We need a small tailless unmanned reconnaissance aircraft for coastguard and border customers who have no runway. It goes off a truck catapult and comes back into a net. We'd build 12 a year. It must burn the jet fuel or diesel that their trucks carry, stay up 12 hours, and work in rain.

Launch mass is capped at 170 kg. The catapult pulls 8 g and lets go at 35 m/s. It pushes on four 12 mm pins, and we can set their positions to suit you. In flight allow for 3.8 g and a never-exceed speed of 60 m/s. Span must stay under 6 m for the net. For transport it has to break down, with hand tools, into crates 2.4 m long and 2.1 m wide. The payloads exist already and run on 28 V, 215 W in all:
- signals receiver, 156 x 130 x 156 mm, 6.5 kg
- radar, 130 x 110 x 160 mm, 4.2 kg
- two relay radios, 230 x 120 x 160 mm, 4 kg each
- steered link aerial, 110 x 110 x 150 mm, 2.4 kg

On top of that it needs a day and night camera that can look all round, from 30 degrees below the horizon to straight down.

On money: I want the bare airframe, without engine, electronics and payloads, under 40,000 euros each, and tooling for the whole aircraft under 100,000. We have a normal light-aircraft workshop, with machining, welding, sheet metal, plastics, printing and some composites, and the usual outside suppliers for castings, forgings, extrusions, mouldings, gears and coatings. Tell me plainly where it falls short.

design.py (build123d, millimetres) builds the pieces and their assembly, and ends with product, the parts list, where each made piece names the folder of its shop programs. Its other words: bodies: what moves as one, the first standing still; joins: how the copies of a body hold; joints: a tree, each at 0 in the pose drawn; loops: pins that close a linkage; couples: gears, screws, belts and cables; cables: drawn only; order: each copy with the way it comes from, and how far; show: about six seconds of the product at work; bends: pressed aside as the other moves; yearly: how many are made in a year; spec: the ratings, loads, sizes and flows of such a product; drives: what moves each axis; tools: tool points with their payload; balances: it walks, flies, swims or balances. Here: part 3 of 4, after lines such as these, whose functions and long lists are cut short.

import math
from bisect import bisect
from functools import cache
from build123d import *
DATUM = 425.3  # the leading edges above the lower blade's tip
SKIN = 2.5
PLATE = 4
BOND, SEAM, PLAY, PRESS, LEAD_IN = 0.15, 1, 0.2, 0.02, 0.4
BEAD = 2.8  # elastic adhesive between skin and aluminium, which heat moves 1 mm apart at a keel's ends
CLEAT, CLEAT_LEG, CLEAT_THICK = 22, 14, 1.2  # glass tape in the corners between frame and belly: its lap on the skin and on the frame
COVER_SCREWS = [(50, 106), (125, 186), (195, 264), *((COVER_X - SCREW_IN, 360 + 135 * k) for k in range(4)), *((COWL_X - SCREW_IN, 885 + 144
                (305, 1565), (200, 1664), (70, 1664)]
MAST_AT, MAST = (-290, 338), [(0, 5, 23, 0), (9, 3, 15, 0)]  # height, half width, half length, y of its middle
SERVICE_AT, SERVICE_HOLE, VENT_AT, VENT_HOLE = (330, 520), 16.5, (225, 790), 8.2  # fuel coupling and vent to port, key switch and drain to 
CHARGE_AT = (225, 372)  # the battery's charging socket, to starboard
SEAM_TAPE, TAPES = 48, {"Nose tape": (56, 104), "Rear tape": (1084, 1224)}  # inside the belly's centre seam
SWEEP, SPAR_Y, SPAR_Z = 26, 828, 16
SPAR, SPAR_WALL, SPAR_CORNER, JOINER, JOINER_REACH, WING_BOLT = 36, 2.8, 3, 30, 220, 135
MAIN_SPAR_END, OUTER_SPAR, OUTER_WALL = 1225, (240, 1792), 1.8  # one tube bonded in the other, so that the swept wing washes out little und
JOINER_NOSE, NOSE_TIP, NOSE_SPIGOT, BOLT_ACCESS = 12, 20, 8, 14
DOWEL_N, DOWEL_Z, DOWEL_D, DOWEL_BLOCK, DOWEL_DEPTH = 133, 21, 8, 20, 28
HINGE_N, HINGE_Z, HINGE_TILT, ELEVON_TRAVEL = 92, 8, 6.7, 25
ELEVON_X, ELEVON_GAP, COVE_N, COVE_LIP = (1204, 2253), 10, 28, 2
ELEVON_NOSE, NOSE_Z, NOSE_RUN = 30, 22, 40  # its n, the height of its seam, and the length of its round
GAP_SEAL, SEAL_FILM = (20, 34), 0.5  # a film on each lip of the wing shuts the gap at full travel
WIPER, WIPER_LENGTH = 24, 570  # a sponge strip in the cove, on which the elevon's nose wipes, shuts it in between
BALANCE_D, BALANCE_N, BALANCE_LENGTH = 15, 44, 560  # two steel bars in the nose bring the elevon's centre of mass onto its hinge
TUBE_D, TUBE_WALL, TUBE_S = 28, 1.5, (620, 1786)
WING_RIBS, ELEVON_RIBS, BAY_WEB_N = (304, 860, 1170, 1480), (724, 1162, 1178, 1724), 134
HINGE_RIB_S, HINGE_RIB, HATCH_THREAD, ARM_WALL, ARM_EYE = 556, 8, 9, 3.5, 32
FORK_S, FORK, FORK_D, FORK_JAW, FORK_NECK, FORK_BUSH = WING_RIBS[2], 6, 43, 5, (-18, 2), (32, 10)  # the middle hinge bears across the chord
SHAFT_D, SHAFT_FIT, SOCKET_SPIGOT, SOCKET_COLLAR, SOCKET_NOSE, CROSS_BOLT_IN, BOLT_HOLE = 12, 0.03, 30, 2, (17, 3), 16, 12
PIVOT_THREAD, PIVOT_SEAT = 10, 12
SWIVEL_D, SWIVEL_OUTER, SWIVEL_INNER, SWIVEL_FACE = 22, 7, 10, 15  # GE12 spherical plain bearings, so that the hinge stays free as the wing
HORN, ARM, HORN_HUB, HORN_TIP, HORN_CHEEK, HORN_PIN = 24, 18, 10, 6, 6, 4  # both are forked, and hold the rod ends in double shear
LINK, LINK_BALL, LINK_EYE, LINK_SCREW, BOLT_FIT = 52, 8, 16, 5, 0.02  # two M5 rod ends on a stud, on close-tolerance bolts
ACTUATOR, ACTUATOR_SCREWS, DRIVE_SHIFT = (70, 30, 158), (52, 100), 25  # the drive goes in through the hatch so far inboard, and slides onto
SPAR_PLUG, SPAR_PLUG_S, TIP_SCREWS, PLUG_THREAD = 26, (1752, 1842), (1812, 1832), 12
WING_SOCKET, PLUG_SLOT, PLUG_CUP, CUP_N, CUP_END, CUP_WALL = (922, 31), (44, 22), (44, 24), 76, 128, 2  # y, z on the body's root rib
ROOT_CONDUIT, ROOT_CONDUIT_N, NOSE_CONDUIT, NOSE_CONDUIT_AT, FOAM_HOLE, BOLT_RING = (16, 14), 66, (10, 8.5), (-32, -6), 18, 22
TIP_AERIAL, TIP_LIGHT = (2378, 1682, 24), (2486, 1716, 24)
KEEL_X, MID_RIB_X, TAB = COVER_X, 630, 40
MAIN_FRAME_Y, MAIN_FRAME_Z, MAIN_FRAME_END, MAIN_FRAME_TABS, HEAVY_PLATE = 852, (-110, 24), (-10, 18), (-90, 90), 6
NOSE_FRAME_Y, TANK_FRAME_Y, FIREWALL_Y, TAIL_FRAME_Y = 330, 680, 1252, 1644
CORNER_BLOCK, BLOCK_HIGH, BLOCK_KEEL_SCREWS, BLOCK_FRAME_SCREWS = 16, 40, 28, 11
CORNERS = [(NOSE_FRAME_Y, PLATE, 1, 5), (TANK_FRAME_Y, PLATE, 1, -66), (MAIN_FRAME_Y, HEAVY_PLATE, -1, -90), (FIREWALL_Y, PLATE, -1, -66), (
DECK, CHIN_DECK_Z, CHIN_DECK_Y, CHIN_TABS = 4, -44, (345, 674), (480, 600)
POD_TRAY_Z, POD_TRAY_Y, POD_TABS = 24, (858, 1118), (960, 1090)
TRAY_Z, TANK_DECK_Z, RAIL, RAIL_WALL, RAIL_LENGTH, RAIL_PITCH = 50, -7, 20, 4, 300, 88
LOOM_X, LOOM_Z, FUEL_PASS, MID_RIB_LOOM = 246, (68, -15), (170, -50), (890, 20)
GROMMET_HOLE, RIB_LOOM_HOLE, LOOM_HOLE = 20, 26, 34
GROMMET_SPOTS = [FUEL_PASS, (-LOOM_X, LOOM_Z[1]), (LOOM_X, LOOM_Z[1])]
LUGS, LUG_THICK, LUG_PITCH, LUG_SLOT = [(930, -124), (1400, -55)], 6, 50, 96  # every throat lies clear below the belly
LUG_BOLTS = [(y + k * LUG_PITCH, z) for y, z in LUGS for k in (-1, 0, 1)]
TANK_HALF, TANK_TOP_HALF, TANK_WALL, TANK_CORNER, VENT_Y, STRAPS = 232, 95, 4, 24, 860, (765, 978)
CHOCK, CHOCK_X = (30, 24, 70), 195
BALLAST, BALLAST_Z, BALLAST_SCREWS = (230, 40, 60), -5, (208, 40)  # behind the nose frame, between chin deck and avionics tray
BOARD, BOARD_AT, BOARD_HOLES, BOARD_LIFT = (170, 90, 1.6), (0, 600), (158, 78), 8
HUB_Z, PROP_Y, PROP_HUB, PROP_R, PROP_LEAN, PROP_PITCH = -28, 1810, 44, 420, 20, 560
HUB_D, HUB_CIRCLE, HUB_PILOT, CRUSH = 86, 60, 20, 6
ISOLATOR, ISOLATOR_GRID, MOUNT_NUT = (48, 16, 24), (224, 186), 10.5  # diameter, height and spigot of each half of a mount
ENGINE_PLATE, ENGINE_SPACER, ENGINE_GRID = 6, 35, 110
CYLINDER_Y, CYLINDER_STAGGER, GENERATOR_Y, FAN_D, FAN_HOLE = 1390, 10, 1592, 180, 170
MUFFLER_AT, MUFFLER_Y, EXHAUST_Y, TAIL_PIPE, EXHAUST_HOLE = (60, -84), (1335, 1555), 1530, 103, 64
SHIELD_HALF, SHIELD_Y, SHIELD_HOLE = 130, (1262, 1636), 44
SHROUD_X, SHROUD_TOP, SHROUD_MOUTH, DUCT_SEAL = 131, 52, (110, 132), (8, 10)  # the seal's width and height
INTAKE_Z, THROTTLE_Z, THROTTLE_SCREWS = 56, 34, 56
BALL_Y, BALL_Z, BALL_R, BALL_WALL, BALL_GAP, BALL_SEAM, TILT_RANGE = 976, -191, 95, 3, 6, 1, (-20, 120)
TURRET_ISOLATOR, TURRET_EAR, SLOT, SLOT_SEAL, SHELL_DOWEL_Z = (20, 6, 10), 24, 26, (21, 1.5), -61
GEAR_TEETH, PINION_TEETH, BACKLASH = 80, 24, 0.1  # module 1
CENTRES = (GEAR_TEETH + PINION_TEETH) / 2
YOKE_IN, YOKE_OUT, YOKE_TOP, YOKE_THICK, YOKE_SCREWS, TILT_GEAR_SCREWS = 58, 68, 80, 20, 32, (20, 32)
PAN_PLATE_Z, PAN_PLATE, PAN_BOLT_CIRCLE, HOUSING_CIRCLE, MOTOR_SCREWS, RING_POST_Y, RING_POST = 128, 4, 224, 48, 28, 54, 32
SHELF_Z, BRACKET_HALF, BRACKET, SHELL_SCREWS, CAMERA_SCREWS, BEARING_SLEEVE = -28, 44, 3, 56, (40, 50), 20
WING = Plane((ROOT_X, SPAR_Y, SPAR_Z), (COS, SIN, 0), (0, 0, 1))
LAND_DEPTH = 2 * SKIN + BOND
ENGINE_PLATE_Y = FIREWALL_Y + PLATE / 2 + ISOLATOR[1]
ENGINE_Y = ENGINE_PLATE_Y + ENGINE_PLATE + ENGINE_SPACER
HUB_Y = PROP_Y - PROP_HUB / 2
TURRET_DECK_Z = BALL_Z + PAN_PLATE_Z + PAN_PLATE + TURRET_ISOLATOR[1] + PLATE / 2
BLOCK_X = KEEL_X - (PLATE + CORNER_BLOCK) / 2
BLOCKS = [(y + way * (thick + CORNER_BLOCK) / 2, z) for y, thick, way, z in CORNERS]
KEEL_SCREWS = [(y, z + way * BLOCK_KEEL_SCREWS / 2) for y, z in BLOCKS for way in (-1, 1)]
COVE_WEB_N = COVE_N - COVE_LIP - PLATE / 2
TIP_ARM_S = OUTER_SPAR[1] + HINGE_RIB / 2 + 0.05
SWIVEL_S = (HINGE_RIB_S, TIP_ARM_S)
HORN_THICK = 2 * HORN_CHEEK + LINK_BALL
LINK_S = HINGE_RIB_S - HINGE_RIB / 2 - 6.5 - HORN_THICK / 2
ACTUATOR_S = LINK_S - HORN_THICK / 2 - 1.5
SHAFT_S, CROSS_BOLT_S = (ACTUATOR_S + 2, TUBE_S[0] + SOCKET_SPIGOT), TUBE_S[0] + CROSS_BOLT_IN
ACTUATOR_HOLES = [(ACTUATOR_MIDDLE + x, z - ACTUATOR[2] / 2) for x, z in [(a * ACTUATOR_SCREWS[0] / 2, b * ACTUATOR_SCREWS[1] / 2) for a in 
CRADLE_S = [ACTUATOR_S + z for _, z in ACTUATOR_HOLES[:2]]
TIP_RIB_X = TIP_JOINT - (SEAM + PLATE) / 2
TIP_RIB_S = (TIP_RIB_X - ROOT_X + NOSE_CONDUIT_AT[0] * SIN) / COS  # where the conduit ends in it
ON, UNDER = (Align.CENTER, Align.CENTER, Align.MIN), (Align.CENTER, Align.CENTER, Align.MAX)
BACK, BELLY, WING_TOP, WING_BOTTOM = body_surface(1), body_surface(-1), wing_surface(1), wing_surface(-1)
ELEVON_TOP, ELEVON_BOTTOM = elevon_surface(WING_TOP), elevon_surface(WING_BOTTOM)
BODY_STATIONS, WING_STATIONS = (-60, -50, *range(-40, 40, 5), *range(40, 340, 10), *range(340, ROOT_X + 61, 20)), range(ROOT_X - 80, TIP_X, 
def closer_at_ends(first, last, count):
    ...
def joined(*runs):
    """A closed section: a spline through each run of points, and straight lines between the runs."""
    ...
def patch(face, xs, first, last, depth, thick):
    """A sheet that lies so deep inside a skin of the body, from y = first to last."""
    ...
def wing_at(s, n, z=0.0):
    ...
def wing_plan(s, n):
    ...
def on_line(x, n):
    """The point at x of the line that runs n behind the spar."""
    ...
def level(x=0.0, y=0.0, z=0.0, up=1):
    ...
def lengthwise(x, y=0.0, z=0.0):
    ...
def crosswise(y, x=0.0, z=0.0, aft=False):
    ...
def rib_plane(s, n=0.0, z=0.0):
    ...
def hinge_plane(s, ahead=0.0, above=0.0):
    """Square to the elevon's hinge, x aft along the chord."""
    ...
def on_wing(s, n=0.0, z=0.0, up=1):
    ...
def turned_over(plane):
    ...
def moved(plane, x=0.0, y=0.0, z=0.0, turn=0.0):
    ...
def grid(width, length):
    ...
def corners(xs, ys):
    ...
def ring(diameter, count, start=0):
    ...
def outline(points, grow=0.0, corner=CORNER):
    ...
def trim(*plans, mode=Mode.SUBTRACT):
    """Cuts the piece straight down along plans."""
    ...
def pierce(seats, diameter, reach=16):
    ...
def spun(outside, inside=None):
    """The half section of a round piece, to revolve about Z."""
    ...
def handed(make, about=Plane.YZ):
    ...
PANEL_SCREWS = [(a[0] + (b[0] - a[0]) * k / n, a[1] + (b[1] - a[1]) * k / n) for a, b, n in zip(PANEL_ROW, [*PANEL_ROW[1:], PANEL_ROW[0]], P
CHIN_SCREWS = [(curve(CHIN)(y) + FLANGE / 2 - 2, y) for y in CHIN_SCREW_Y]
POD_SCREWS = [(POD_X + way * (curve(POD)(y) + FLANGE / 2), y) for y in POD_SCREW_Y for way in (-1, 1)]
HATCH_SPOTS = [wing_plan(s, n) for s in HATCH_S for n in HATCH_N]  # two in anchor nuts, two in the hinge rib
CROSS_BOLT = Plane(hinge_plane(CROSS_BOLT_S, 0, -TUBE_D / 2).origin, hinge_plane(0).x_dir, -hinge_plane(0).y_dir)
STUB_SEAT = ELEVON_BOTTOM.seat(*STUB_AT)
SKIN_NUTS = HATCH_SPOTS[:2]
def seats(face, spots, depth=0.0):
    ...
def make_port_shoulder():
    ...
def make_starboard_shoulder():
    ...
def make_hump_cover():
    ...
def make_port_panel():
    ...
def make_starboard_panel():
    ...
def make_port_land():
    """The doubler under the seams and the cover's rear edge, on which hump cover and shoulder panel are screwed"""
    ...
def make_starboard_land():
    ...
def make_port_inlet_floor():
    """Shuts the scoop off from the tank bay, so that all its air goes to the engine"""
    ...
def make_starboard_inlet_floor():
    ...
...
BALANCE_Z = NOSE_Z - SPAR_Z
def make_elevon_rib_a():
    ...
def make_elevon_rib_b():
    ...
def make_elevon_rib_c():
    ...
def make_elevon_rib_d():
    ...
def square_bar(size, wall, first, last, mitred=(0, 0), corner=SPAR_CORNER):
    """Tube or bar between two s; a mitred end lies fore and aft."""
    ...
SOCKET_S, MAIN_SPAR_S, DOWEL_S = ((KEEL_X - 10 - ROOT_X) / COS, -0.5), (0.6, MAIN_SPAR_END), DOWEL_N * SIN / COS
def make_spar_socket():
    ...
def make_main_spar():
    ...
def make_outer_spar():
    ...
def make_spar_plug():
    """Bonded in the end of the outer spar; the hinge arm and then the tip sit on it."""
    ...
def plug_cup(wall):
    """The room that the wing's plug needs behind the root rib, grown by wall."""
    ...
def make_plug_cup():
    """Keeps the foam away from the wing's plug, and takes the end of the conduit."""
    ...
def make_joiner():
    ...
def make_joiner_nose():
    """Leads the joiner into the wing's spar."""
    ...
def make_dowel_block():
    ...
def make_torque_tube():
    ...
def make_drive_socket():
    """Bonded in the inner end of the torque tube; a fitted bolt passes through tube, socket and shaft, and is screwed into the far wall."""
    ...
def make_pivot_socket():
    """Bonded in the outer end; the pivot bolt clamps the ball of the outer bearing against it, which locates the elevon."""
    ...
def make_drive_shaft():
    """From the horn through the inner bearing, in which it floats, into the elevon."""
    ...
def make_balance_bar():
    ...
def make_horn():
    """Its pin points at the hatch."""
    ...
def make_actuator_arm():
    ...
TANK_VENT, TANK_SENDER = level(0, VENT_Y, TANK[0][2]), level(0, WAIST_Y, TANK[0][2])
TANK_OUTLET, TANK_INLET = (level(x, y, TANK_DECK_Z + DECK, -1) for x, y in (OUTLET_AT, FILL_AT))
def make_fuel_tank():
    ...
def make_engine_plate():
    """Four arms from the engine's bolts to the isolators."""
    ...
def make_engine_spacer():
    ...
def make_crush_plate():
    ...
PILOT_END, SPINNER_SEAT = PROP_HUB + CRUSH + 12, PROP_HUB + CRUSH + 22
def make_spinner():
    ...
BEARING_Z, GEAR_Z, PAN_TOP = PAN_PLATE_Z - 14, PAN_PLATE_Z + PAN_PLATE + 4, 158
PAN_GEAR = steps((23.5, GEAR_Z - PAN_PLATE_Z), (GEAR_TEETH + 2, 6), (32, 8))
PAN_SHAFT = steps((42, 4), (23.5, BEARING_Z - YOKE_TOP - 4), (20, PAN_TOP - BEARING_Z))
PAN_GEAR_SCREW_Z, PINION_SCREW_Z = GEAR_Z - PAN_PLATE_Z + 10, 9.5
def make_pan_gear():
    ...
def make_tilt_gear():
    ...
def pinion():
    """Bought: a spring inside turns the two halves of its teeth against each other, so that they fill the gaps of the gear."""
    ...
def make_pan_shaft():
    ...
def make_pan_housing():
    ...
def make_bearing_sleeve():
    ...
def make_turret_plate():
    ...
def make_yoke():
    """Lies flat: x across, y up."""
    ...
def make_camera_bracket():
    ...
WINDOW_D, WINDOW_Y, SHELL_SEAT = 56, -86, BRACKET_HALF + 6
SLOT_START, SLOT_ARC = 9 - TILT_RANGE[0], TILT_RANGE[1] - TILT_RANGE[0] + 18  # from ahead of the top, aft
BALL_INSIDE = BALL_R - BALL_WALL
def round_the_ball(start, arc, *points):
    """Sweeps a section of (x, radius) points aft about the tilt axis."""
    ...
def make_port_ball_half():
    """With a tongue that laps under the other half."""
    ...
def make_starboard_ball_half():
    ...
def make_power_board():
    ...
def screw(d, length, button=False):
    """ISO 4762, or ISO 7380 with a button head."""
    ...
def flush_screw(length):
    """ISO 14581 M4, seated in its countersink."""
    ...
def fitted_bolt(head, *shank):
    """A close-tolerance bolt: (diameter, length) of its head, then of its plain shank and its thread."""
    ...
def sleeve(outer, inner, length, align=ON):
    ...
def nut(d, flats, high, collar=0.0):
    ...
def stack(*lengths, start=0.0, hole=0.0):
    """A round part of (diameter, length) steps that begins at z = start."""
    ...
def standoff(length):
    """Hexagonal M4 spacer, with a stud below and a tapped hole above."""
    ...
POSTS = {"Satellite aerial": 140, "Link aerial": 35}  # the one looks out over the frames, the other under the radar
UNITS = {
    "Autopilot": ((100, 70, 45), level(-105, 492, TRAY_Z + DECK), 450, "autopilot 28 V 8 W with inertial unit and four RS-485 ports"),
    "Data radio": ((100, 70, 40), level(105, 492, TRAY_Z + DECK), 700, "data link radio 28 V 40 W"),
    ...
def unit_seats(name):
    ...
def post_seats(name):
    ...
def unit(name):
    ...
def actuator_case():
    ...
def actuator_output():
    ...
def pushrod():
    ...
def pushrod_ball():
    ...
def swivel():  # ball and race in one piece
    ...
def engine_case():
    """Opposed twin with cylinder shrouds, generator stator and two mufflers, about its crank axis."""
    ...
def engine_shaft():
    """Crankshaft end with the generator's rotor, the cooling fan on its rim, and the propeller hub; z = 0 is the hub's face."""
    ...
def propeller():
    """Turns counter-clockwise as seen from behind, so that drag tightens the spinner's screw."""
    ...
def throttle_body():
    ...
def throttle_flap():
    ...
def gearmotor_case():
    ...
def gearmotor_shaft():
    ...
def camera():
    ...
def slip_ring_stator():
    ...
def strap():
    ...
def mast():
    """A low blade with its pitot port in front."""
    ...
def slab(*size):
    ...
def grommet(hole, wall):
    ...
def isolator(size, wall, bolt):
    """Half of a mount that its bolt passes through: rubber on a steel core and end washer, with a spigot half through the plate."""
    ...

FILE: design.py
def plug():
    with BuildPart() as part:
        add(stack((17, 14), (14, 20), (9, 6), start=3))
        pierce([(0, 0)], 12, 27)
    return part.part


def dowel():
    with BuildPart() as pin:
        revolve(spun([(1.5, 0), (DOWEL_D / 2, 6), (DOWEL_D / 2, 59.5), (DOWEL_D / 2 - 0.5, 60)]), Axis.Z)
    return pin.part


# ---------------------------------------------------------------- beads, seals, tapes and foam, as they lie when fitted
def band(plane, first, last, face, near, far, thick=PLATE):
    """A strip in the plane of an upright plate, between two depths inside a skin."""
    run = lambda depth: [Vector(t, edge_height(plane, t, face, depth, thick)) for t in closer_at_ends(first, last, 40)]
    with BuildSketch() as strip:
        add(Face(joined(run(near), run(far)[::-1])))
    return plate(strip, thick)


def cleat(plane, first, last, laps, thick=PLATE):
    """The elastic bed between a plate and the belly, with glass tape in the corner on each side. laps: (side, from, to) of each run of tape."""
    half, skin = thick / 2 + 0.03, lambda t, w: BELLY.z(abs((p := plane.from_local_coords((t, 0, w))).X), p.Y, SKIN + 0.05)

    def tape(t, way):
        edge = edge_height(plane, t, BELLY, SKIN + BEAD, thick)
        foot = [(way * w, skin(t, way * w)) for w in (half - 1, half + CLEAT / 2, half + CLEAT)]
        top = [(w, z + CLEAT_THICK) for w, z in foot[:0:-1]] + [(way * (half + CLEAT_THICK), edge + 2), (way * (half + CLEAT_THICK), edge + CLEAT_LEG)]
        points = [(foot[0][0], foot[0][1] + 0.8), *foot[1:], *top, (way * half, edge + CLEAT_LEG), (way * half, edge - 0.6), (foot[0][0], edge - 0.6)]
        return Wire.make_polygon([(t, z, w) for w, z in points])

    with BuildPart() as bond:
        add(band(plane, first, last, BELLY, SKIN + 0.02, SKIN + BEAD - 0.02, thick))
        for way, start, end in laps:
            count = max(round((end - start) / 20), 3)
            add(Solid.make_loft([tape(start + (end - start) * k / count, way) for k in range(count + 1)]))
    return bond.part


@cache
def keel_cleat():
    return cleat(lengthwise(KEEL_X), 310, 1620, [(1, 366, 860), (1, 1124, 1330), (1, 1470, 1600), (-1, 366, 676), (-1, 684, 866), (-1, 996, 1248), (-1, 1256, 1336), (-1, 1466, 1600)])


@cache
def mid_rib_cleat():
    return cleat(lengthwise(MID_RIB_X), 700, 1190, [(1, 740, 1100)], HEAVY_PLATE)


def frame_cleat(y, first, last):
    return cleat(crosswise(y), first, KEEL_X - PLATE, [(way, first + 2, last) for way in (-1, 1)])


@cache
def nose_frame_cleat():
    return frame_cleat(NOSE_FRAME_Y, 160, 222)


@cache
def tank_frame_cleat():
    return frame_cleat(TANK_FRAME_Y, 176, 238)


def firewall_cleat():
    return cleat(crosswise(FIREWALL_Y), PLATE - KEEL_X, KEEL_X - PLATE, [(way, -238, 238) for way in (-1, 1)])


def seam_tape(name):
    return patch(BELLY, range(-SEAM_TAPE // 2, SEAM_TAPE // 2 + 1, 4), *TAPES[name], SKIN + 0.05, 0.6)


def heat_shield():
    with BuildPart() as mat:
        add(patch(BELLY, range(-SHIELD_HALF, SHIELD_HALF + 1, 10), *SHIELD_Y, SKIN + 0.05, 2))
        pierce([(way * MUFFLER_AT[0], EXHAUST_Y) for way in (-1, 1)], SHIELD_HOLE, 400)
    return mat.part


def duct_seal():
    with BuildPart() as seal:
        with BuildSketch():
            RectangleRounded(*(size + 2 * DUCT_SEAL[0] for size in SHROUD_MOUTH), 12)
            RectangleRounded(*SHROUD_MOUTH, 4, mode=Mode.SUBTRACT)
        extrude(amount=DUCT_SEAL[1])
    return seal.part


@cache
def slot_seal():
    """One of two lips that meet over the ball's slot and part round the pan shaft."""
    width, thick = SLOT_SEAL
    outer = [(x, math.sqrt((BALL_INSIDE - 0.05) ** 2 - x * x)) for x in (0.1, 7, SLOT / 2, (SLOT / 2 + width) / 2, width)]
    lip = round_the_ball(SLOT_START + 3, SLOT_ARC + 6, *((x, r - thick) for x, r in outer), *outer[::-1])
    with BuildPart() as seal:
        add(lip)
        Cylinder(PAN_SHAFT[4][0] + 0.1, BALL_R, align=ON, mode=Mode.SUBTRACT)
    return seal.part


def gap_seal(wing):
    """Bonded to the wing's lip; the elevon's nose swings past its free edge."""
    def section(x):
        under = [Vector(*p, wing.z(*p, -0.1)) for p in (on_line(x, n) for n in (GAP_SEAL[0], COVE_N, GAP_SEAL[1]))]
        return Wire.make_polygon([*under, *(p + (0, 0, wing.side * SEAL_FILM) for p in under[::-1])])

    with BuildPart() as seal:
        add(Solid.make_loft([section(ELEVON_X[0] + (ELEVON_X[1] - ELEVON_X[0]) * k / 4) for k in range(5)]))
    return seal.part


@cache
def upper_seal():
    return gap_seal(WING_TOP)


@cache
def lower_seal():
    return gap_seal(WING_BOTTOM)


def between_skins(top, bottom):
    return Solid.make_loft([joined(top.run(x, top.skin + 0.05)[3:-2], bottom.run(x, top.skin + 0.05)[-3:2:-1]) for x in WING_STATIONS])


def wing_plot(ss, ns):
    return outline([wing_plan(s, n) for s, n in corners(ss, ns)], corner=0)


def along_span(n, z, diameter, first, last):
    with Locations(rib_plane(first, n, z)):
        Cylinder(diameter / 2 + 0.05, last - first, align=ON, mode=Mode.SUBTRACT)


def past_rib(s, thick, n, z):
    """Leaves room for a rib, and runs on through one of its holes."""
    room = Face.make_rect(800, 200).moved(Pos(n, z)) - Face(Wire.make_circle(FOAM_HOLE / 2 - 0.2)).moved(Pos(n, z))
    extrude(rib_plane(s).location * room, amount=thick / 2 + 0.05, both=True, mode=Mode.SUBTRACT)


@cache
def inner_core():
    """Foams up in the closed cell between root rib, rib A, bay web and hinge rib, before anything that moves is fitted."""
    with BuildPart() as core:
        add(between_skins(WING_TOP, WING_BOTTOM))
        split(bisect_by=lengthwise(WING_RIB_X + PLATE / 2 + 0.05))
        split(bisect_by=rib_plane(HINGE_RIB_S - HINGE_RIB / 2 - 0.05), keep=Keep.BOTTOM)
        trim(wing_plot((WING_RIBS[0], HINGE_RIB_S), (-200, BAY_WEB_N + PLATE / 2 + 0.05)))
        past_rib(WING_RIBS[0], PLATE, *REAR_FOAM_HOLE)
        add([WING.location * square_bar(SPAR + 0.1, 0, -40, HINGE_RIB_S), on_wing(0, 0, CUP_Z).location * plug_cup(CUP_WALL + 0.05)], mode=Mode.SUBTRACT)
        along_span(ROOT_CONDUIT_N, CUP_Z, ROOT_CONDUIT[0], CUP_END - 5, WING_RIBS[0])
        with Locations(on_wing(DOWEL_S + 5, DOWEL_N, DOWEL_Z)):
            Box(60, DOWEL_BLOCK + 0.2, DOWEL_BLOCK + 0.2, mode=Mode.SUBTRACT)
        pierce([on_wing(WING_BOLT, 0, -SPAR / 2)], BOLT_RING + 0.2, 24)
    return core.part


@cache
def nose_core():
    """Makes one closed box of the outer wing's skins, spar and cove webs."""
    with BuildPart() as core:
        add(between_skins(WING_TOP, WING_BOTTOM))
        trim(wing_plot((HINGE_RIB_S + HINGE_RIB / 2 + 0.05, 2000), (-200, COVE_WEB_N - PLATE / 2 - 0.05)), mode=Mode.INTERSECT)
        split(bisect_by=lengthwise(TIP_RIB_X - PLATE / 2 - 0.05), keep=Keep.BOTTOM)
        for size, first, last in ((SPAR, WING_RIBS[0], MAIN_SPAR_END + 0.05), (JOINER, MAIN_SPAR_END, OUTER_SPAR[1])):
            add(WING.location * square_bar(size + 0.1, 0, first, last), mode=Mode.SUBTRACT)
        for s in WING_RIBS[1:]:
            past_rib(s, FORK if s == FORK_S else PLATE, *NOSE_CONDUIT_AT)
        along_span(*NOSE_CONDUIT_AT, NOSE_CONDUIT[0], WING_RIBS[0], OUTER_SPAR[1])
    return core.part


def elevon_core(first, last):
    """Makes one closed section of skins, torque tube and balance bar, between two ribs."""
    with BuildPart() as core:
        add(between_skins(ELEVON_TOP, ELEVON_BOTTOM))
        split(bisect_by=rib_plane(first + PLATE / 2 + 0.05))
        split(bisect_by=rib_plane(last - PLATE / 2 - 0.05), keep=Keep.BOTTOM)
        along_span(HINGE_N, HINGE_Z, TUBE_D, first, last)
        along_span(BALANCE_N, BALANCE_Z, BALANCE_D, first, last)
    return core.part


@cache
def inner_elevon_core():
    return elevon_core(*ELEVON_RIBS[:2])


@cache
def outer_elevon_core():
    return elevon_core(*ELEVON_RIBS[2:])


def bolt_ring():
    """Between spar and lower skin, it keeps the foam from the wing bolt."""
    rim = [wing_plan(WING_BOLT + s, n) for s, n in ring(BOLT_RING, 12)]
    return sleeve(BOLT_RING, BOLT_ACCESS, SPAR_Z - SPAR / 2 - max(WING_BOTTOM.z(*p, SKIN) for p in rim))


# ---------------------------------------------------------------- assembly
def at(plane=Plane.XY):
    return Pos(0, 0, DATUM) * plane.location


def opposite(plane, flip="z"):
    """Where the starboard copy of a piece lies that is symmetric across its own axis flip."""
    image = lambda v: Vector(-v.X, v.Y, v.Z)
    return Plane(image(plane.origin), image(plane.x_dir) * (-1 if flip == "x" else 1), image(plane.z_dir) * (-1 if flip == "z" else 1))


def copies(part, planes):
    return [at(plane) * part for plane in planes]


def pairs(part, *planes, flip="z"):
    """The port copies, then the starboard ones."""
    return copies(part, [*planes, *(opposite(plane, flip) for plane in planes)])


def studs(part, planes):
    return pairs(part, *planes, flip="x")

def resting(face, spots, depth, diameter, way=1):
    """Where a flat head lies on a curved skin (way 1), or a flange under it (way -1)."""
    out = []
    for seat in seats(face, spots, depth):
        rim = [seat.from_local_coords(p) for p in ring(diameter, 12)]
        proud = max(0, *(way * (face.z(p.X, p.Y, depth) - p.Z) * seat.z_dir.Z for p in rim))
        out.append(Plane(seat.offset(way * (proud + 0.05)).origin, seat.x_dir, seat.z_dir * way))
    return out


def inside(face, spots, depth, flange=13):
    return resting(face, spots, depth, flange, -1)


TURRET, TILT, THROTTLE = level(0, BALL_Y, BALL_Z), lengthwise(0, BALL_Y, BALL_Z), level(0, CYLINDER_Y, HUB_Z + INTAKE_Z)
PROP = moved(crosswise(HUB_Y, 0, HUB_Z, aft=True), turn=90 - PROP_LEAN)
MOTORS = [moved(TURRET, 0, -CENTRES, PAN_PLATE_Z), moved(TILT, 0, -CENTRES, BRACKET_HALF - BRACKET)]
MESH = 180 / PINION_TEETH
PINIONS = [moved(MOTORS[0], z=GEAR_Z - PAN_PLATE_Z, turn=MESH), moved(MOTORS[1], z=YOKE_IN - 10 - BRACKET_HALF + BRACKET, turn=MESH)]
ACTUATOR_AT = hinge_plane(ACTUATOR_S, LINK, HORN - ARM)
ACTUATOR_SEATS = [Plane(ACTUATOR_AT.from_local_coords((x, -ACTUATOR[1] / 2, z)), ACTUATOR_AT.x_dir, -ACTUATOR_AT.y_dir) for x, z in ACTUATOR_HOLES]
EYES = [hinge_plane(LINK_S, ahead, HORN) for ahead in (0, LINK)]
HORN_AT, ARM_AT = hinge_plane(LINK_S), hinge_plane(LINK_S, LINK, HORN - ARM)
BALANCE_S = (ELEVON_RIBS[1] + PLATE / 2 - BALANCE_LENGTH, ELEVON_RIBS[2] - PLATE / 2)
WIPER_SEATS = [Plane(wing_at(FORK_S + way * (FORK + 2 + WIPER_LENGTH) / 2, COVE_N - COVE_LIP, NOSE_Z - SPAR_Z), WING.x_dir, WING.y_dir) for way in (-1, 1)]
ROOT_CONDUIT_S, NOSE_CONDUIT_S = (CUP_END - 2 * CUP_WALL, WING_RIBS[0] + PLATE), (HINGE_RIB_S - HINGE_RIB, TIP_RIB_S)
CROSS_BOLT_SHANK, CLEVIS_BOLT_SHANK = (TUBE_D + SHAFT_D) / 2, HORN_CHEEK + LINK_BALL
SOCKET_AT = lengthwise(BODY_RIB_X + PLATE / 2, *WING_SOCKET)
COUPLING_SEAT, VENT_SEAT = BELLY.seat(*SERVICE_AT, -0.08), BELLY.seat(*VENT_AT, -0.08)
SWITCH_SEAT, CHARGE_SEAT = (opposite(seat, "x") for seat in (COUPLING_SEAT, BELLY.seat(*CHARGE_AT, -0.08)))
GROMMETS = [crosswise(FIREWALL_Y, x, z) for x, z in GROMMET_SPOTS]
FRAME_SCREWS = [crosswise(y - way * thick / 2, BLOCK_X, z + k * BLOCK_FRAME_SCREWS / 2, way < 0) for y, thick, way, z in CORNERS for k in (-1, 1)]
EAR_SEATS = [turned_over(moved(TURRET, x, y, PAN_PLATE_Z - TURRET_ISOLATOR[1])) for x, y in EARS]
MOUNT_END = ENGINE_PLATE_Y + ENGINE_PLATE + ISOLATOR[1]
CHOCK_Y = (TANK_FRAME_Y + (PLATE + CHOCK[1]) / 2 + PLAY, FIREWALL_Y - (PLATE + CHOCK[1]) / 2 - PLAY)
FAIRING_SEAT = -SKIN - 1.5 * BOND - 0.03
LUG_X = KEEL_X + (PLATE + LUG_THICK) / 2


def across_pin(plane, length):
    return Plane(plane.from_local_coords((-length / 2, 0, 0)), plane.y_dir, plane.x_dir)


def radial(plane, radius, z):
    return Plane(plane.from_local_coords((radius, 0, z)), plane.y_dir, plane.x_dir)


if __name__ == "__main__":
    panel_screw, unit_screw = screw(4, 12, True), screw(4, 8)
    anchor_nut, wide_nut = (stack((6, 2.2), (flange, 1.2), (7, 4), start=-2.2, hole=4) for flange in (13, 18))
    lock_nut = nut(6, 10, 5.2, 1.8)
    mounts = [(x, HUB_Z + z) for x, z in grid(*ISOLATOR_GRID)]
    engine_bolts = [(x, HUB_Z + z) for x, z in grid(ENGINE_GRID, ENGINE_GRID)]
    barb = stack((10, 8), (15, 4), (7, 10), start=-8, hole=4)
    service_nuts = inside(BELLY, [SERVICE_AT, CHARGE_AT], SKIN, 27)
    assembly = Compound(children=[
        *pairs(make_keel(), lengthwise(KEEL_X)),  # Keel
        at(crosswise(MAIN_FRAME_Y)) * make_main_frame(),  # Main frame-1
        at(crosswise(NOSE_FRAME_Y)) * make_nose_frame(),  # Nose frame-1
        at(level(0, NOSE_FRAME_Y + (PLATE + BALLAST[1]) / 2, BALLAST_Z)) * make_nose_ballast(),  # Nose ballast-1
        *copies(screw(5, 16), [crosswise(NOSE_FRAME_Y - PLATE / 2, x, BALLAST_Z + z) for x, z in grid(*BALLAST_SCREWS)]),  # Ballast screw
        at(crosswise(TANK_FRAME_Y)) * make_tank_frame(),  # Tank frame-1
        at(crosswise(FIREWALL_Y)) * make_firewall(),  # Firewall-1
        *copies(grommet(GROMMET_HOLE, PLATE), GROMMETS),  # Grommet
        *studs(grommet(LOOM_HOLE, PLATE), [crosswise(TANK_FRAME_Y, LOOM_X - 8, LOOM_Z[0])]),  # Loom grommet
        *studs(grommet(RIB_LOOM_HOLE, HEAVY_PLATE), [turned_over(lengthwise(MID_RIB_X, *MID_RIB_LOOM))]),  # Rib grommet
        *pairs(make_corner_block(), *(level(BLOCK_X, y, z) for y, z in BLOCKS), flip="x"),  # Corner block
        *studs(screw(5, 16), [*(lengthwise(KEEL_X + PLATE / 2, y, z) for y, z in KEEL_SCREWS), *FRAME_SCREWS]),  # Block screw
        at(crosswise(TAIL_FRAME_Y)) * make_tail_frame(),  # Tail frame-1
        at(level(z=CHIN_DECK_Z)) * make_chin_deck(),  # Chin deck-1
        at(level(0, BALL_Y, TURRET_DECK_Z + PLATE / 2)) * make_turret_deck(),  # Turret deck-1
        *pairs(make_pod_tray(), level(z=POD_TRAY_Z)),  # Pod tray
        *pairs(make_mid_rib(), lengthwise(MID_RIB_X)),  # Mid rib
        *pairs(make_body_root_rib(), lengthwise(BODY_RIB_X)),  # Body root rib
        *pairs(make_spar_socket(), WING),  # Spar socket
        *pairs(make_joiner(), WING),  # Joiner
        *studs(make_joiner_nose(), [rib_plane(JOINER_REACH + 0.05)]),  # Joiner nose
        *studs(screw(6, 25, True), [on_wing(way * WING_BOLT, 0, -SPAR / 2, -1) for way in (-1, 1)]),  # Wing bolt
        *pairs(make_dowel_block(), *(moved(on_wing(DOWEL_S, DOWEL_N, DOWEL_Z), turn=turn) for turn in (180, 0))),  # Dowel block
        *studs(dowel(), [rib_plane(DOWEL_S - DOWEL_DEPTH, DOWEL_N, DOWEL_Z)]),  # Dowel
        *pairs(make_launch_lug(), *(lengthwise(LUG_X, y, z) for y, z in LUGS)),  # Launch lug
        *studs(screw(6, 20), [lengthwise(LUG_X + LUG_THICK / 2, y, z) for y, z in LUG_BOLTS]),  # Lug bolt
        *studs(lock_nut, [turned_over(lengthwise(KEEL_X - PLATE / 2, y, z)) for y, z in LUG_BOLTS]),  # Lug nut
        *copies(make_tray_rail(), AVIONICS_RAILS + TANK_RAILS),  # Tray rail
        at(lengthwise(KEEL_X)) * keel_cleat(),  # Port keel cleat-1
        at(lengthwise(-KEEL_X)) * handed(keel_cleat, Plane.XY),  # Starboard keel cleat-1
        *pairs(band(lengthwise(KEEL_X), 326, 776, BACK, LAND_DEPTH + 0.02, KEEL_DEPTH - 0.02), lengthwise(KEEL_X)),  # Land bead
        at(lengthwise(MID_RIB_X)) * mid_rib_cleat(),  # Port mid rib cleat-1
        at(lengthwise(-MID_RIB_X)) * handed(mid_rib_cleat, Plane.XY),  # Starboard mid rib cleat-1
        at(crosswise(NOSE_FRAME_Y)) * nose_frame_cleat(),  # Port nose frame cleat-1
        at(crosswise(NOSE_FRAME_Y)) * handed(nose_frame_cleat),  # Starboard nose frame cleat-1
        at(crosswise(TANK_FRAME_Y)) * tank_frame_cleat(),  # Port tank frame cleat-1
        at(crosswise(TANK_FRAME_Y)) * handed(tank_frame_cleat),  # Starboard tank frame cleat-1
        at(crosswise(FIREWALL_Y)) * firewall_cleat(),  # Firewall cleat-1
        at(crosswise(FIREWALL_Y)) * band(crosswise(FIREWALL_Y), PLATE / 2 + BOND - KEEL_X, KEEL_X - PLATE / 2 - BOND, BACK, SKIN, FRAME_DEPTH - 0.02),  # Firewall seal-1
        *pairs(band(lengthwise(KEEL_X), FIREWALL_Y - PLATE / 2, 1586, BACK, SKIN, KEEL_DEPTH - 0.02), lengthwise(KEEL_X)),  # Keel seal

        at() * make_port_belly(),  # Port belly-1
        at() * make_starboard_belly(),  # Starboard belly-1
        at() * seam_tape("Nose tape"),  # Nose tape-1
        at() * make_chin_land(),  # Chin land-1
        at() * seam_tape("Rear tape"),  # Rear tape-1
        at() * heat_shield(),  # Heat shield-1
        at() * make_port_shoulder(),  # Port shoulder-1
        at() * make_starboard_shoulder(),  # Starboard shoulder-1
        at() * make_port_land(),  # Port land-1
        at() * make_starboard_land(),  # Starboard land-1
        at() * make_hump_cover(),  # Hump cover-1
        at() * make_port_scoop(),  # Port scoop-1
        at() * make_starboard_scoop(),  # Starboard scoop-1
        at() * make_port_inlet_floor(),  # Port inlet floor-1
        at() * make_starboard_inlet_floor(),  # Starboard inlet floor-1
        at() * make_port_duct(),  # Port duct-1
        at() * make_starboard_duct(),  # Starboard duct-1
        at() * floor_bead(),  # Port floor bead-1
        at() * handed(floor_bead),  # Starboard floor bead-1
        at() * duct_bead(),  # Port duct bead-1
        at() * handed(duct_bead),  # Starboard duct bead-1
        *studs(duct_seal(), [level(SHROUD_X, CYLINDER_Y, HUB_Z + SHROUD_TOP)]),  # Duct seal
        at() * make_port_panel(),  # Port panel-1
        at() * make_starboard_panel(),  # Starboard panel-1
        at() * make_chin_fairing(),  # Chin fairing-1
        at() * make_port_pod(),  # Port pod-1
        at() * make_starboard_pod(),  # Starboard pod-1
        *studs(flush_screw(12), seats(BACK, COVER_SCREWS, -0.05)),  # Cover screw
        *studs(panel_screw, resting(BACK, PANEL_SCREWS, 0, 7.6)),  # Panel screw
        *studs(anchor_nut, inside(BACK, COVER_SCREWS + PANEL_SCREWS, LAND_DEPTH)),  # Land nut
        *studs(flush_screw(12), seats(BELLY, CHIN_SCREWS, -0.05)),  # Chin screw
        *studs(anchor_nut, inside(BELLY, CHIN_SCREWS, LAND_DEPTH)),  # Chin nut
        *studs(panel_screw, seats(BELLY, POD_SCREWS, FAIRING_SEAT)),  # Fairing screw
        *studs(wide_nut, inside(BELLY, POD_SCREWS, SKIN, 18)),  # Belly nut
        at(BACK.seat(*MAST_AT, -0.2)) * mast(),  # Air data mast-1
        at(COUPLING_SEAT) * stack((7, 10), (16, 16), (20, 2.5), start=-26, hole=4),  # Fuel coupling-1
        at(SWITCH_SEAT) * stack((13, 14), (16, 16), (20, 2.5), start=-30),  # Key switch-1
        at(CHARGE_SEAT) * stack((13, 8), (16, 16), (20, 2.5), start=-24),  # Charging socket-1
        *copies(nut(16, 24, 8), [service_nuts[0], *(opposite(seat, "x") for seat in service_nuts)]),  # Service nut
        at(VENT_SEAT) * stack((8, 14), (14, 1), start=-14, hole=5),  # Vent outlet-1

        *pairs(make_main_spar(), WING),  # Main spar
        *pairs(make_outer_spar(), WING),  # Outer spar
        *pairs(make_spar_plug(), WING, flip="y"),  # Spar plug
        *pairs(make_tip_hinge_arm(), rib_plane(TIP_ARM_S)),  # Tip hinge arm
        *pairs(make_tip_rib(), lengthwise(TIP_RIB_X)),  # Tip rib
        *pairs(make_bay_web(), BAY_PLANE),  # Bay web
        *pairs(make_plug_cup(), on_wing(0, 0, CUP_Z)),  # Plug cup
        *studs(sleeve(*ROOT_CONDUIT, ROOT_CONDUIT_S[1] - ROOT_CONDUIT_S[0]), [rib_plane(ROOT_CONDUIT_S[0], ROOT_CONDUIT_N, CUP_Z)]),  # Root conduit
        *studs(sleeve(*NOSE_CONDUIT, NOSE_CONDUIT_S[1] - NOSE_CONDUIT_S[0]), [rib_plane(NOSE_CONDUIT_S[0], *NOSE_CONDUIT_AT)]),  # Nose conduit
        *studs(bolt_ring(), [on_wing(WING_BOLT, 0, -SPAR / 2, -1)]),  # Bolt ring
        *pairs(make_wing_root_rib(), lengthwise(WING_RIB_X)),  # Wing root rib
        *pairs(make_wing_rib_a(), rib_plane(WING_RIBS[0])),  # Wing rib A
        *pairs(make_wing_rib_b(), rib_plane(WING_RIBS[1])),  # Wing rib B
        *pairs(make_wing_rib_c(), rib_plane(WING_RIBS[2])),  # Wing rib C
        *pairs(make_wing_rib_d(), rib_plane(WING_RIBS[3])),  # Wing rib D
        *pairs(make_hinge_rib(), rib_plane(HINGE_RIB_S)),  # Hinge rib
        *pairs(make_inner_cradle(), rib_plane(CRADLE_S[0])),  # Inner cradle
        *pairs(make_actuator_cradle(), rib_plane(CRADLE_S[1])),  # Actuator cradle
        *pairs(make_cove_web(), COVE_PLANE),  # Cove web
        *pairs(make_outer_cove_web(), COVE_PLANE),  # Outer cove web
        *pairs(make_closing_rib(), lengthwise(CLOSING_RIB_X)),  # Closing rib
        at() * make_port_upper_wing(),  # Port upper wing-1
        at() * make_port_lower_wing(),  # Port lower wing-1
        at() * make_starboard_upper_wing(),  # Starboard upper wing-1
        at() * make_starboard_lower_wing(),  # Starboard lower wing-1
        at() * inner_core(),  # Port wing core-1
        at() * nose_core(),  # Port nose core-1
        at() * upper_seal(),  # Port upper seal-1
        at() * lower_seal(),  # Port lower seal-1
        at() * handed(inner_core),  # Starboard wing core-1
        at() * handed(nose_core),  # Starboard nose core-1
        at() * handed(upper_seal),  # Starboard upper seal-1
        at() * handed(lower_seal),  # Starboard lower seal-1
        *studs(slab(WIPER_LENGTH, WIPER, ELEVON_NOSE - COVE_N + COVE_LIP - 0.1), WIPER_SEATS),  # Cove wiper
        at(WING) * make_port_tip(),  # Port tip-1
        at(opposite(WING, "y")) * make_starboard_tip(),  # Starboard tip-1
        at(WING) * make_port_tip_window(),  # Port tip window-1
        at(opposite(WING, "y")) * make_starboard_tip_window(),  # Starboard tip window-1
        *studs(screw(4, 12, True), [on_wing(s, 0, TIP_SCREW_Z, -1) for s in TIP_SCREWS]),  # Tip screw
        *studs(slab(44, 20, 5), [level(*TIP_AERIAL)]),  # Tip aerial
        *studs(stack((8, 6), (20, 6), (17, 4), (11, 3), start=-6), [level(*TIP_LIGHT)]),  # Tip light
        at(WING) * make_port_hatch(),  # Port hatch-1
        at(opposite(WING, "y")) * make_starboard_hatch(),  # Starboard hatch-1
        *studs(screw(4, 10, True), seats(WING_BOTTOM, HATCH_SPOTS, -2.02)),  # Hatch screw
        *studs(anchor_nut, inside(WING_BOTTOM, SKIN_NUTS, SKIN)),  # Skin nut

        at() * make_port_upper_elevon(),  # Port upper elevon-1
        at() * make_port_lower_elevon(),  # Port lower elevon-1
        at() * make_starboard_upper_elevon(),  # Starboard upper elevon-1
        at() * make_starboard_lower_elevon(),  # Starboard lower elevon-1
        at() * inner_elevon_core(),  # Port inner elevon core-1
        at() * outer_elevon_core(),  # Port outer elevon core-1
        at() * handed(inner_elevon_core),  # Starboard inner elevon core-1
        at() * handed(outer_elevon_core),  # Starboard outer elevon core-1
        *studs(make_stub(), [STUB_SEAT.offset(0.05)]),  # Stub
        *studs(make_balance_bar(), [rib_plane(s, BALANCE_N, BALANCE_Z) for s in BALANCE_S]),  # Balance bar
        *studs(make_torque_tube(), [hinge_plane(0)]),  # Torque tube
        *studs(stack(FORK_BUSH, start=-FORK_BUSH[1] / 2, hole=TUBE_D + 0.1), [hinge_plane(FORK_S)]),  # Fork bush
        *pairs(make_elevon_rib_a(), rib_plane(ELEVON_RIBS[0])),  # Elevon rib A
        *pairs(make_elevon_rib_b(), rib_plane(ELEVON_RIBS[1])),  # Elevon rib B
        *pairs(make_elevon_rib_c(), rib_plane(ELEVON_RIBS[2])),  # Elevon rib C
        *pairs(make_elevon_rib_d(), rib_plane(ELEVON_RIBS[3])),  # Elevon rib D
        *pairs(make_elevon_inner_rib(), lengthwise(ELEVON_END_X[0])),  # Elevon inner rib
        *pairs(make_elevon_outer_rib(), lengthwise(ELEVON_END_X[1])),  # Elevon outer rib
        *studs(make_drive_socket(), [moved(turned_over(hinge_plane(TUBE_S[0] + SOCKET_SPIGOT)), turn=180)]),  # Drive socket
        *studs(make_pivot_socket(), [hinge_plane(TUBE_S[1] - SOCKET_SPIGOT)]),  # Pivot socket
        *studs(make_drive_shaft(), [hinge_plane(SHAFT_S[0])]),  # Drive shaft
        *studs(fitted_bolt((8.5, 4), (LINK_SCREW, CROSS_BOLT_SHANK + 6)), [CROSS_BOLT]),  # Cross bolt
        *studs(fitted_bolt((18, 6), (SHAFT_D - SHAFT_FIT, SWIVEL_INNER + 9), (PIVOT_THREAD, 16)), [hinge_plane(TIP_ARM_S + SWIVEL_INNER / 2)]),  # Pivot bolt
        *studs(swivel(), [hinge_plane(s) for s in SWIVEL_S]),  # Hinge swivel
        *studs(make_horn(), [HORN_AT]),  # Horn
        *studs(make_actuator_arm(), [ARM_AT]),  # Actuator arm
        *studs(stack((HORN_PIN, 2 * HORN_HUB)), [across_pin(hub, 2 * HORN_HUB) for hub in (moved(HORN_AT, turn=90), ARM_AT)]),  # Horn pin
        *pairs(pushrod(), hinge_plane(LINK_S, LINK / 2, HORN)),  # Pushrod
        *studs(pushrod_ball(), EYES),  # Pushrod ball
        *studs(fitted_bolt((8.5, 4), (LINK_SCREW, HORN_THICK)), [eye.offset(HORN_THICK / 2) for eye in EYES]),  # Pushrod screw
        *pairs(actuator_case(), ACTUATOR_AT, flip="y"),  # Actuator
        *pairs(actuator_output(), ACTUATOR_AT, flip="y"),  # Actuator output
        *studs(screw(4, 40), ACTUATOR_SEATS),  # Actuator screw

        at(level(z=TANK_DECK_Z + DECK / 2)) * make_tank_deck(),  # Tank deck-1
        at() * make_fuel_tank(),  # Fuel tank-1
        *copies(strap(), [level(0, y) for y in STRAPS]),  # Tank strap
        *studs(slab(*CHOCK), [level(CHOCK_X, y, TANK_DECK_Z + DECK) for y in CHOCK_Y]),  # Tank chock
        at(TANK_VENT) * stack((25, 8), (46, 10), start=-8),  # Tank vent-1
        at(TANK_SENDER) * stack((12, 192), (25, 8), (46, 10), start=-200),  # Level sender-1
        at(TANK_OUTLET) * barb,  # Fuel outlet-1
        at(TANK_INLET) * barb,  # Fuel inlet-1
        at(level(z=TRAY_Z + DECK / 2)) * make_avionics_tray(),  # Avionics tray-1
        *copies(unit_screw, rail_seats(AVIONICS_RAILS + TANK_RAILS)),  # Tray screw
        at(level(*BOARD_AT, TRAY_Z + DECK + BOARD_LIFT)) * make_power_board(),  # Power board-1
        *copies(sleeve(6, 3.2, BOARD_LIFT), BOARD_SEATS),  # Board spacer
        *copies(screw(3, 14), [seat.offset(BOARD_LIFT + BOARD[2]) for seat in BOARD_SEATS]),  # Board screw
        at(UNITS["Autopilot"][1]) * unit("Autopilot"),  # Autopilot-1
        at(UNITS["Data radio"][1]) * unit("Data radio"),  # Data radio-1
        at(UNITS["Satellite aerial"][1]) * unit("Satellite aerial"),  # Satellite aerial-1
        at(UNITS["Payload computer"][1]) * unit("Payload computer"),  # Payload computer-1
        at(UNITS["Battery"][1]) * unit("Battery"),  # Battery-1
        at(UNITS["Nose payload"][1]) * unit("Nose payload"),  # Nose payload-1
        at(UNITS["Chin payload"][1]) * unit("Chin payload"),  # Chin payload-1
        at(UNITS["Link aerial"][1]) * unit("Link aerial"),  # Link aerial-1
        *pairs(unit("Pod payload"), UNITS["Pod payload"][1], flip="y"),  # Pod payload
        at(UNITS["Rectifier"][1]) * unit("Rectifier"),  # Rectifier-1
        at(UNITS["Fuel pump"][1]) * unit("Fuel pump"),  # Fuel pump-1
        at(UNITS["Engine controller"][1]) * unit("Engine controller"),  # Engine controller-1
        at(UNITS["Ignition unit"][1]) * unit("Ignition unit"),  # Ignition unit-1
        *copies(standoff(POSTS["Satellite aerial"]), post_seats("Satellite aerial")),  # Aerial post
        *copies(standoff(POSTS["Link aerial"]), post_seats("Link aerial")),  # Link post
        *copies(unit_screw, [seat for name in UNITS for seat in unit_seats(name)] + [opposite(seat, "x") for seat in unit_seats("Pod payload")]),  # Unit screw
        *studs(stack((12, 12), (18, 3), (12, 10), start=-12), [SOCKET_AT]),  # Socket
        *studs(nut(12, 18, 6), [turned_over(SOCKET_AT.offset(-PLATE))]),  # Socket nut
        *studs(plug(), [SOCKET_AT]),  # Wing plug

        *copies(stack((MOUNT_NUT, 3), (15, 8), start=-3, hole=8), [crosswise(FIREWALL_Y - PLATE / 2, x, z) for x, z in mounts]),  # Mount nut
        *copies(isolator(ISOLATOR, ENGINE_PLATE, 8), [crosswise(y, x, z, aft) for y, aft in ((FIREWALL_Y + PLATE / 2, True), (MOUNT_END, False)) for x, z in mounts]),  # Isolator
        at(crosswise(ENGINE_PLATE_Y + ENGINE_PLATE / 2, 0, HUB_Z)) * make_engine_plate(),  # Engine plate-1
        *copies(screw(8, 50), [crosswise(MOUNT_END, x, z, True) for x, z in mounts]),  # Isolator bolt
        *copies(make_engine_spacer(), [crosswise(ENGINE_Y, x, z) for x, z in engine_bolts]),  # Engine spacer
        *copies(screw(8, 55), [crosswise(ENGINE_PLATE_Y, x, z) for x, z in engine_bolts]),  # Engine bolt
        at(level(z=HUB_Z)) * engine_case(),  # Engine-1
        at(PROP) * engine_shaft(),  # Engine shaft-1
        at(THROTTLE) * throttle_body(),  # Throttle body-1
        at(THROTTLE.offset(THROTTLE_Z)) * throttle_flap(),  # Throttle flap-1
        *copies(screw(5, 16), [moved(THROTTLE, 0, way * THROTTLE_SCREWS / 2, 6) for way in (-1, 1)]),  # Throttle screw
        at(PROP) * propeller(),  # Propeller-1
        at(PROP.offset(PROP_HUB)) * make_crush_plate(),  # Crush plate-1
        *copies(screw(8, 65), [moved(PROP, x, y, PROP_HUB + CRUSH) for x, y in ring(HUB_CIRCLE, 6)]),  # Propeller bolt
        at(PROP) * make_spinner(),  # Spinner-1
        at(PROP.offset(SPINNER_SEAT)) * sleeve(12, 6.4, 1.6),  # Spinner washer-1
        at(PROP.offset(SPINNER_SEAT + 1.6)) * screw(6, 25),  # Spinner screw-1

        at(TURRET.offset(PAN_PLATE_Z + PAN_PLATE / 2)) * make_turret_plate(),  # Turret plate-1
        *copies(isolator(TURRET_ISOLATOR, PAN_PLATE, 4), [*map(turned_over, EAR_SEATS), *(seat.offset(-2 * TURRET_ISOLATOR[1] - PAN_PLATE) for seat in EAR_SEATS)]),  # Turret isolator
        *copies(screw(4, 20), EAR_SEATS),  # Turret screw
        at(TURRET.offset(BEARING_Z - 3)) * make_pan_housing(),  # Pan housing-1
        *copies(screw(3, 8), [moved(TURRET, x, y, PAN_PLATE_Z + PAN_PLATE) for x, y in ring(HOUSING_CIRCLE, 3, 30)]),  # Housing screw
        *copies(sleeve(32, 23.9, 7), [TURRET.offset(BEARING_Z + z) for z in (0, 7)]),  # Pan bearing outer
        *copies(sleeve(23.8, 20, 7), [TURRET.offset(BEARING_Z + z) for z in (0, 7)]),  # Pan bearing inner
        at(TURRET.offset(YOKE_TOP)) * make_pan_shaft(),  # Pan shaft-1
        at(TURRET.offset(PAN_PLATE_Z)) * make_pan_gear(),  # Pan gear-1
        at(radial(TURRET, 16, PAN_PLATE_Z + PAN_GEAR_SCREW_Z)) * sleeve(4, 0, 6, UNDER),  # Gear set screw-1
        at(TURRET.offset(PAN_PLATE_Z + PAN_GEAR[-1][1])) * stack((32, 6), hole=20),  # Lock nut-1
        at(TURRET.offset(PAN_TOP)) * stack((11.95, 14), (8, 10), start=-14),  # Slip ring rotor-1
        at(TURRET.offset(PAN_TOP + 1)) * slip_ring_stator(),  # Slip ring-1
        at(moved(TURRET, 0, RING_POST_Y, PAN_PLATE_Z + PAN_PLATE)) * sleeve(8, 4.3, RING_POST),  # Ring post-1
        at(moved(TURRET, 0, RING_POST_Y, PAN_PLATE_Z + PAN_PLATE + RING_POST + 2)) * screw(4, 40),  # Ring screw-1
        *copies(gearmotor_case(), MOTORS),  # Gearmotor
        *copies(gearmotor_shaft(), [moved(motor, turn=MESH) for motor in MOTORS]),  # Gearmotor shaft
        *copies(screw(3, 8), [moved(motor, way * MOTOR_SCREWS / 2, 0, wall) for motor, wall in zip(MOTORS, (PAN_PLATE, BRACKET)) for way in (-1, 1)]),  # Motor screw
        *copies(pinion(), PINIONS),  # Pinion
        *copies(sleeve(3, 0, 5, UNDER), [radial(hub, 7.5, PINION_SCREW_Z) for hub in PINIONS]),  # Pinion set screw
        at(crosswise(BALL_Y, 0, BALL_Z)) * make_yoke(),  # Yoke-1

        at(TURRET.offset(YOKE_TOP - 12)) * stack((15, 1), (11.9, 11), start=-1, hole=9),  # Cable bush-1
        *copies(screw(3, 14), [moved(TURRET, way * YOKE_SCREWS / 2, 0, YOKE_TOP + 4) for way in (-1, 1)]),  # Yoke screw
        *studs(stack((8, 20)), [TILT.offset(YOKE_IN - 4)]),  # Trunnion
        at(TILT.offset(YOKE_IN - 10)) * make_tilt_gear(),  # Tilt gear-1
        *copies(screw(3, 18), [moved(TILT, 0, z, YOKE_OUT) for z in TILT_GEAR_SCREWS]),  # Tilt gear screw
        *studs(sleeve(10.6, 8, 5), [TILT.offset(YOKE_OUT + 1)]),  # Tilt bearing inner
        *studs(sleeve(16, 10.7, 5), [TILT.offset(YOKE_OUT + 1)]),  # Tilt bearing outer
        *studs(make_bearing_sleeve(), [TILT.offset(YOKE_OUT + 1)]),  # Bearing sleeve
        at(TURRET) * make_camera_bracket(),  # Camera bracket-1
        at(TURRET) * camera(),  # Camera-1
        *copies(screw(3, 8), [turned_over(moved(TURRET, x, y, SHELF_Z - BRACKET)) for x, y in grid(*CAMERA_SCREWS)]),  # Camera screw
        at(TURRET) * make_port_ball_half(),  # Port ball half-1
        at(TURRET) * make_starboard_ball_half(),  # Starboard ball half-1
        at(TURRET) * slot_seal(),  # Port slot seal-1
        at(TURRET) * handed(slot_seal),  # Starboard slot seal-1
        *studs(stack((3, 8)), [moved(TILT, way * SHELL_SCREWS / 2, SHELL_DOWEL_Z, BRACKET_HALF - BRACKET) for way in (-1, 1)]),  # Shell dowel
        at(crosswise(BALL_Y + WINDOW_Y + 1.5, 0, BALL_Z)) * sleeve(WINDOW_D, 0, 3),  # Camera window-1
        *studs(screw(3, 10), [moved(TILT, way * SHELL_SCREWS / 2, -CENTRES, SHELL_SEAT) for way in (-1, 1)]),  # Shell screw
    ])


# ---------------------------------------------------------------- the product
GREY, DARK, FRAME = "#8f9299 paint", "#17181b paint", "#2b2b2d plastic"
SIDES = ("Port", "Starboard")
UP, DOWN, PORT, STARBOARD, FORE, AFT = (0, 0, 1), (0, 0, -1), (1, 0, 0), (-1, 0, 0), (0, -1, 0), (0, 1, 0)


def made(material, finish, *names, **more):
    return {name: {"folder": name.lower().replace(" ", "_"), "material": material, "finish": finish, **more} for name in names}


def sided(*names):
    return [f"{side} {name}" for name in names for side in SIDES]


def standard(size, *names, **more):
    return {name: {"bought": size, **more} for name in names}


def bought(what, grams, finish, material="aluminium 6061-T6", threads=()):
    return {"bought": what, "grams": grams, "finish": finish, "material": material, **({"threads": list(threads)} if threads else {})}


def thread(d, pitch, start, end, male=False):
    return {"male": male, "d": d, "pitch": pitch, "from": start, "to": end}


def each(name, *numbers):
    return [f"{name}-{k}" for k in numbers]


def some(name, last, first=1):
    return each(name, *range(first, last + 1))


def half(name, side, count=1):
    """The copies on one side."""
    return some(name, (side + 1) * count, side * count + 1)


def spot(point, side=0):
    return [round(v, 2) for v in (point[0] * (1 - 2 * side), point[1], point[2] + DATUM)]


def heading(vector, side=0):
    x, y, z = vector
    return [round(v, 5) for v in (x * (1 - 2 * side), y, z)]


def put(names, way, travel, side=0):
    return {"put": [names] if isinstance(names, str) else names, "from": heading(way, side), "travel": travel}


def along_axes(names, planes, side=0, travel=30):
    return [put(name, plane.z_dir, travel, side) for name, plane in zip(names, planes)]


def poured(*names):
    return {"put": list(names), "in_place": "poured"}


def group(name, *steps):
    return {"group": name, "steps": list(steps)}


def join(how, one, *others):
    return [[one, other, how] for other in others]


ENGINE = "heavy-fuel aero motor, opposed twin two-stroke, 14 kW at 5500 rpm, with 500 W starter-generator, fan, cylinder shrouds, crank sensor, and lagged mufflers and tail pipes"
SERVO = "rotary servo actuator 28 V, 8 N m rated and 20 N m peak, RS-485, with position feedback"
GEARMOTOR = "brushless gear motor 28 V 10 W, 0.5 N m, with zero-backlash gearhead, driver and encoder"
PUSHROD = "adjustable pushrod with two M5 rod ends, 52 mm centres"
THROTTLE_UNIT, SLIP_RING = "throttle body 32 mm with 28 V servo and injector", "slip ring, 12 ways, with encoder"
STEEL, BLACK, ANODISED = "stainless steel 304", "black plastic", "clear anodised aluminium"
pieces = {
    **made("PPSU", GREY, "Chin fairing", *sided("belly", "shoulder", "panel", "pod", "upper wing", "lower wing", "upper elevon", "lower elevon"), "Hump cover", *sided("scoop")),
    **made("PPSU", DARK, *sided("land"), "Chin land"),
    **made("phenolic laminate", FRAME, "Tail frame", "Body root rib", "Wing root rib", "Cove web", "Outer cove web", "Closing rib", "Bay web", "Tip rib",
           "Elevon inner rib", "Elevon outer rib", *(f"Wing rib {k}" for k in "ABD"), *(f"Elevon rib {k}" for k in "ABCD")),
    **made("aluminium 6061-T6", "aluminium", "Tank frame", "Chin deck", "Pod tray", "Avionics tray", "Tank deck", "Tray rail", "Dowel block", "Spar plug", "Corner block",
           "Engine plate", "Engine spacer", "Crush plate", "Turret plate", "Pan housing", "Pan shaft", "Yoke", "Bearing sleeve"),
    **made("aluminium 6061-T6", ANODISED, "Hinge rib", "Torque tube"),
    **made("aluminium 7075-T6", ANODISED, "Main frame", "Mid rib", "Firewall", "Spar socket", "Joiner", "Main spar", "Outer spar", "Wing rib C", "Inner cradle", "Actuator cradle",
           "Tip hinge arm", "Horn", "Actuator arm", "Drive socket", "Pivot socket"),
    **made("alloy steel 42CrMo4", "nickel", "Drive shaft"),
    **made("aluminium 7075-T6", "aluminium", "Pan gear", "Tilt gear"),
    **made("aluminium 6061-T6", DARK, "Keel", "Nose frame"),
    **made("aluminium 5052-H32", "aluminium", "Camera bracket", "Turret deck"),
    **made(STEEL, "stainless steel", "Launch lug", "Balance bar", "Nose ballast"),
    **made("PA12", GREY, *sided("tip", "hatch"), "Stub", "Spinner"),
    **made("PA12", "#5c5654 paint", *sided("tip window")),
    **made("PA12", DARK, *sided("ball half", "inlet floor", "duct"), "Joiner nose", "Plug cup"),
    **made("HDPE", "black plastic", "Fuel tank"),
    **made("FR4", "green plastic", "Power board"),
    **{name: bought("countersunk screw ISO 14581 M4x12, head painted", 1.2, GREY, STEEL, [thread(4, 0.7, (0, 0, -2), (0, 0, -12.25), True)]) for name in ("Cover screw", "Chin screw")},
    **standard("ISO7380 M4x12", "Panel screw", finish="#55575c paint"), **standard("ISO7380 M4x12", "Fairing screw", finish=GREY),
    **standard("ISO7380 M4x10", "Hatch screw"), **standard("ISO7380 M4x12", "Tip screw"), **standard("ISO7380 M6x25", "Wing bolt"),
    **standard("ISO4762 M4x20", "Turret screw"), **standard("ISO4762 M4x40", "Actuator screw"),
    **standard("ISO4762 M3x8", "Housing screw", "Motor screw", "Camera screw"), **standard("ISO4762 M3x10", "Shell screw"),
    **standard("ISO4762 M3x14", "Board screw", "Yoke screw"), **standard("ISO4762 M3x18", "Tilt gear screw"),
    **standard("ISO4762 M4x8", "Unit screw", "Tray screw"), **standard("ISO4762 M4x40", "Ring screw"), **standard("ISO4762 M5x16", "Throttle screw", "Block screw", "Ballast screw"),
    **standard("ISO4762 M6x20", "Lug bolt"), **standard("ISO4762 M6x25", "Spinner screw"), **standard("ISO7089 M6", "Spinner washer"),
    **standard("ISO7040 M6", "Lug nut"), **standard("ISO4035 M12x1", "Socket nut"), **standard("ISO4035 M16x1", "Service nut"),
    **standard("ISO4762 M8x50", "Isolator bolt"), **standard("ISO4762 M8x65", "Propeller bolt"), **standard("ISO4762 M8x55", "Engine bolt"),
    **standard("ISO4026 M3x5", "Pinion set screw"), **standard("ISO4026 M4x6", "Gear set screw"),
    **standard("ISO2338 4x20", "Horn pin"), **standard("ISO2338 8x20", "Trunnion"), **standard("ISO2338 3x8", "Shell dowel"),
    **standard("BEARING 6804", "Pan bearing inner", "Pan bearing outer"), **standard("BEARING 688", "Tilt bearing inner", "Tilt bearing outer"),
    **{name: bought(f"bonded self-locking anchor nut M4, floating 0.8 mm in its cage, with spigot and {flange} mm flange", grams, "stainless steel", STEEL, [thread(4, 0.7, (0, 0, -2.2), (0, 0, 5.2))])
       for name, flange, grams in (("Land nut", 13, 2), ("Chin nut", 13, 2), ("Skin nut", 13, 2), ("Belly nut", 18, 3))},
    **{name: bought(what, grams, "#33363b paint") for name, (_, _, grams, what) in UNITS.items()},
    "Engine": bought(ENGINE, 12500, "aluminium", threads=[*(thread(8, 1.25, (x, ENGINE_Y, z), (x, ENGINE_Y + 16, z)) for x, z in grid(ENGINE_GRID, ENGINE_GRID)),
                                                         *(thread(5, 0.8, (0, y, INTAKE_Z), (0, y, INTAKE_Z - 12)) for y in (CYLINDER_Y - THROTTLE_SCREWS / 2, CYLINDER_Y + THROTTLE_SCREWS / 2))]),
    "Engine shaft": bought(ENGINE, 2500, "steel", "alloy steel 42CrMo4", [*(thread(8, 1.25, (x, y, 0), (x, y, -18)) for x, y in ring(HUB_CIRCLE, 6)), thread(6, 1, (0, 0, PILOT_END), (0, 0, PILOT_END - 16))]),
    "Propeller": bought("carbon pusher propeller 840 x 560, two blades", 800, "#3a3a3e paint", "carbon fibre"),
    "Throttle body": bought(THROTTLE_UNIT, 300, "aluminium"), "Throttle flap": bought(THROTTLE_UNIT, 20, "brass", "brass C360"),
    "Isolator": bought("half of a through-bolted rubber mount 48 x 16 for M8, with steel core and snubbing washer", 50, "black rubber", STEEL),
    "Turret isolator": bought("half of a through-bolted rubber mount 20 x 6 for M4, with steel core and snubbing washer", 4, "black rubber", STEEL),
    "Mount nut": bought("self-clinching lock nut M8", 9, "stainless steel", STEEL, [thread(8, 1.25, (0, 0, -3), (0, 0, 8))]),
    "Pinion": bought("anti-backlash split pinion, module 1, 24 teeth, bore 6", 28, "brass", "brass C360", [thread(3, 0.5, (7.5, 0, PINION_SCREW_Z), (3, 0, PINION_SCREW_Z))]),
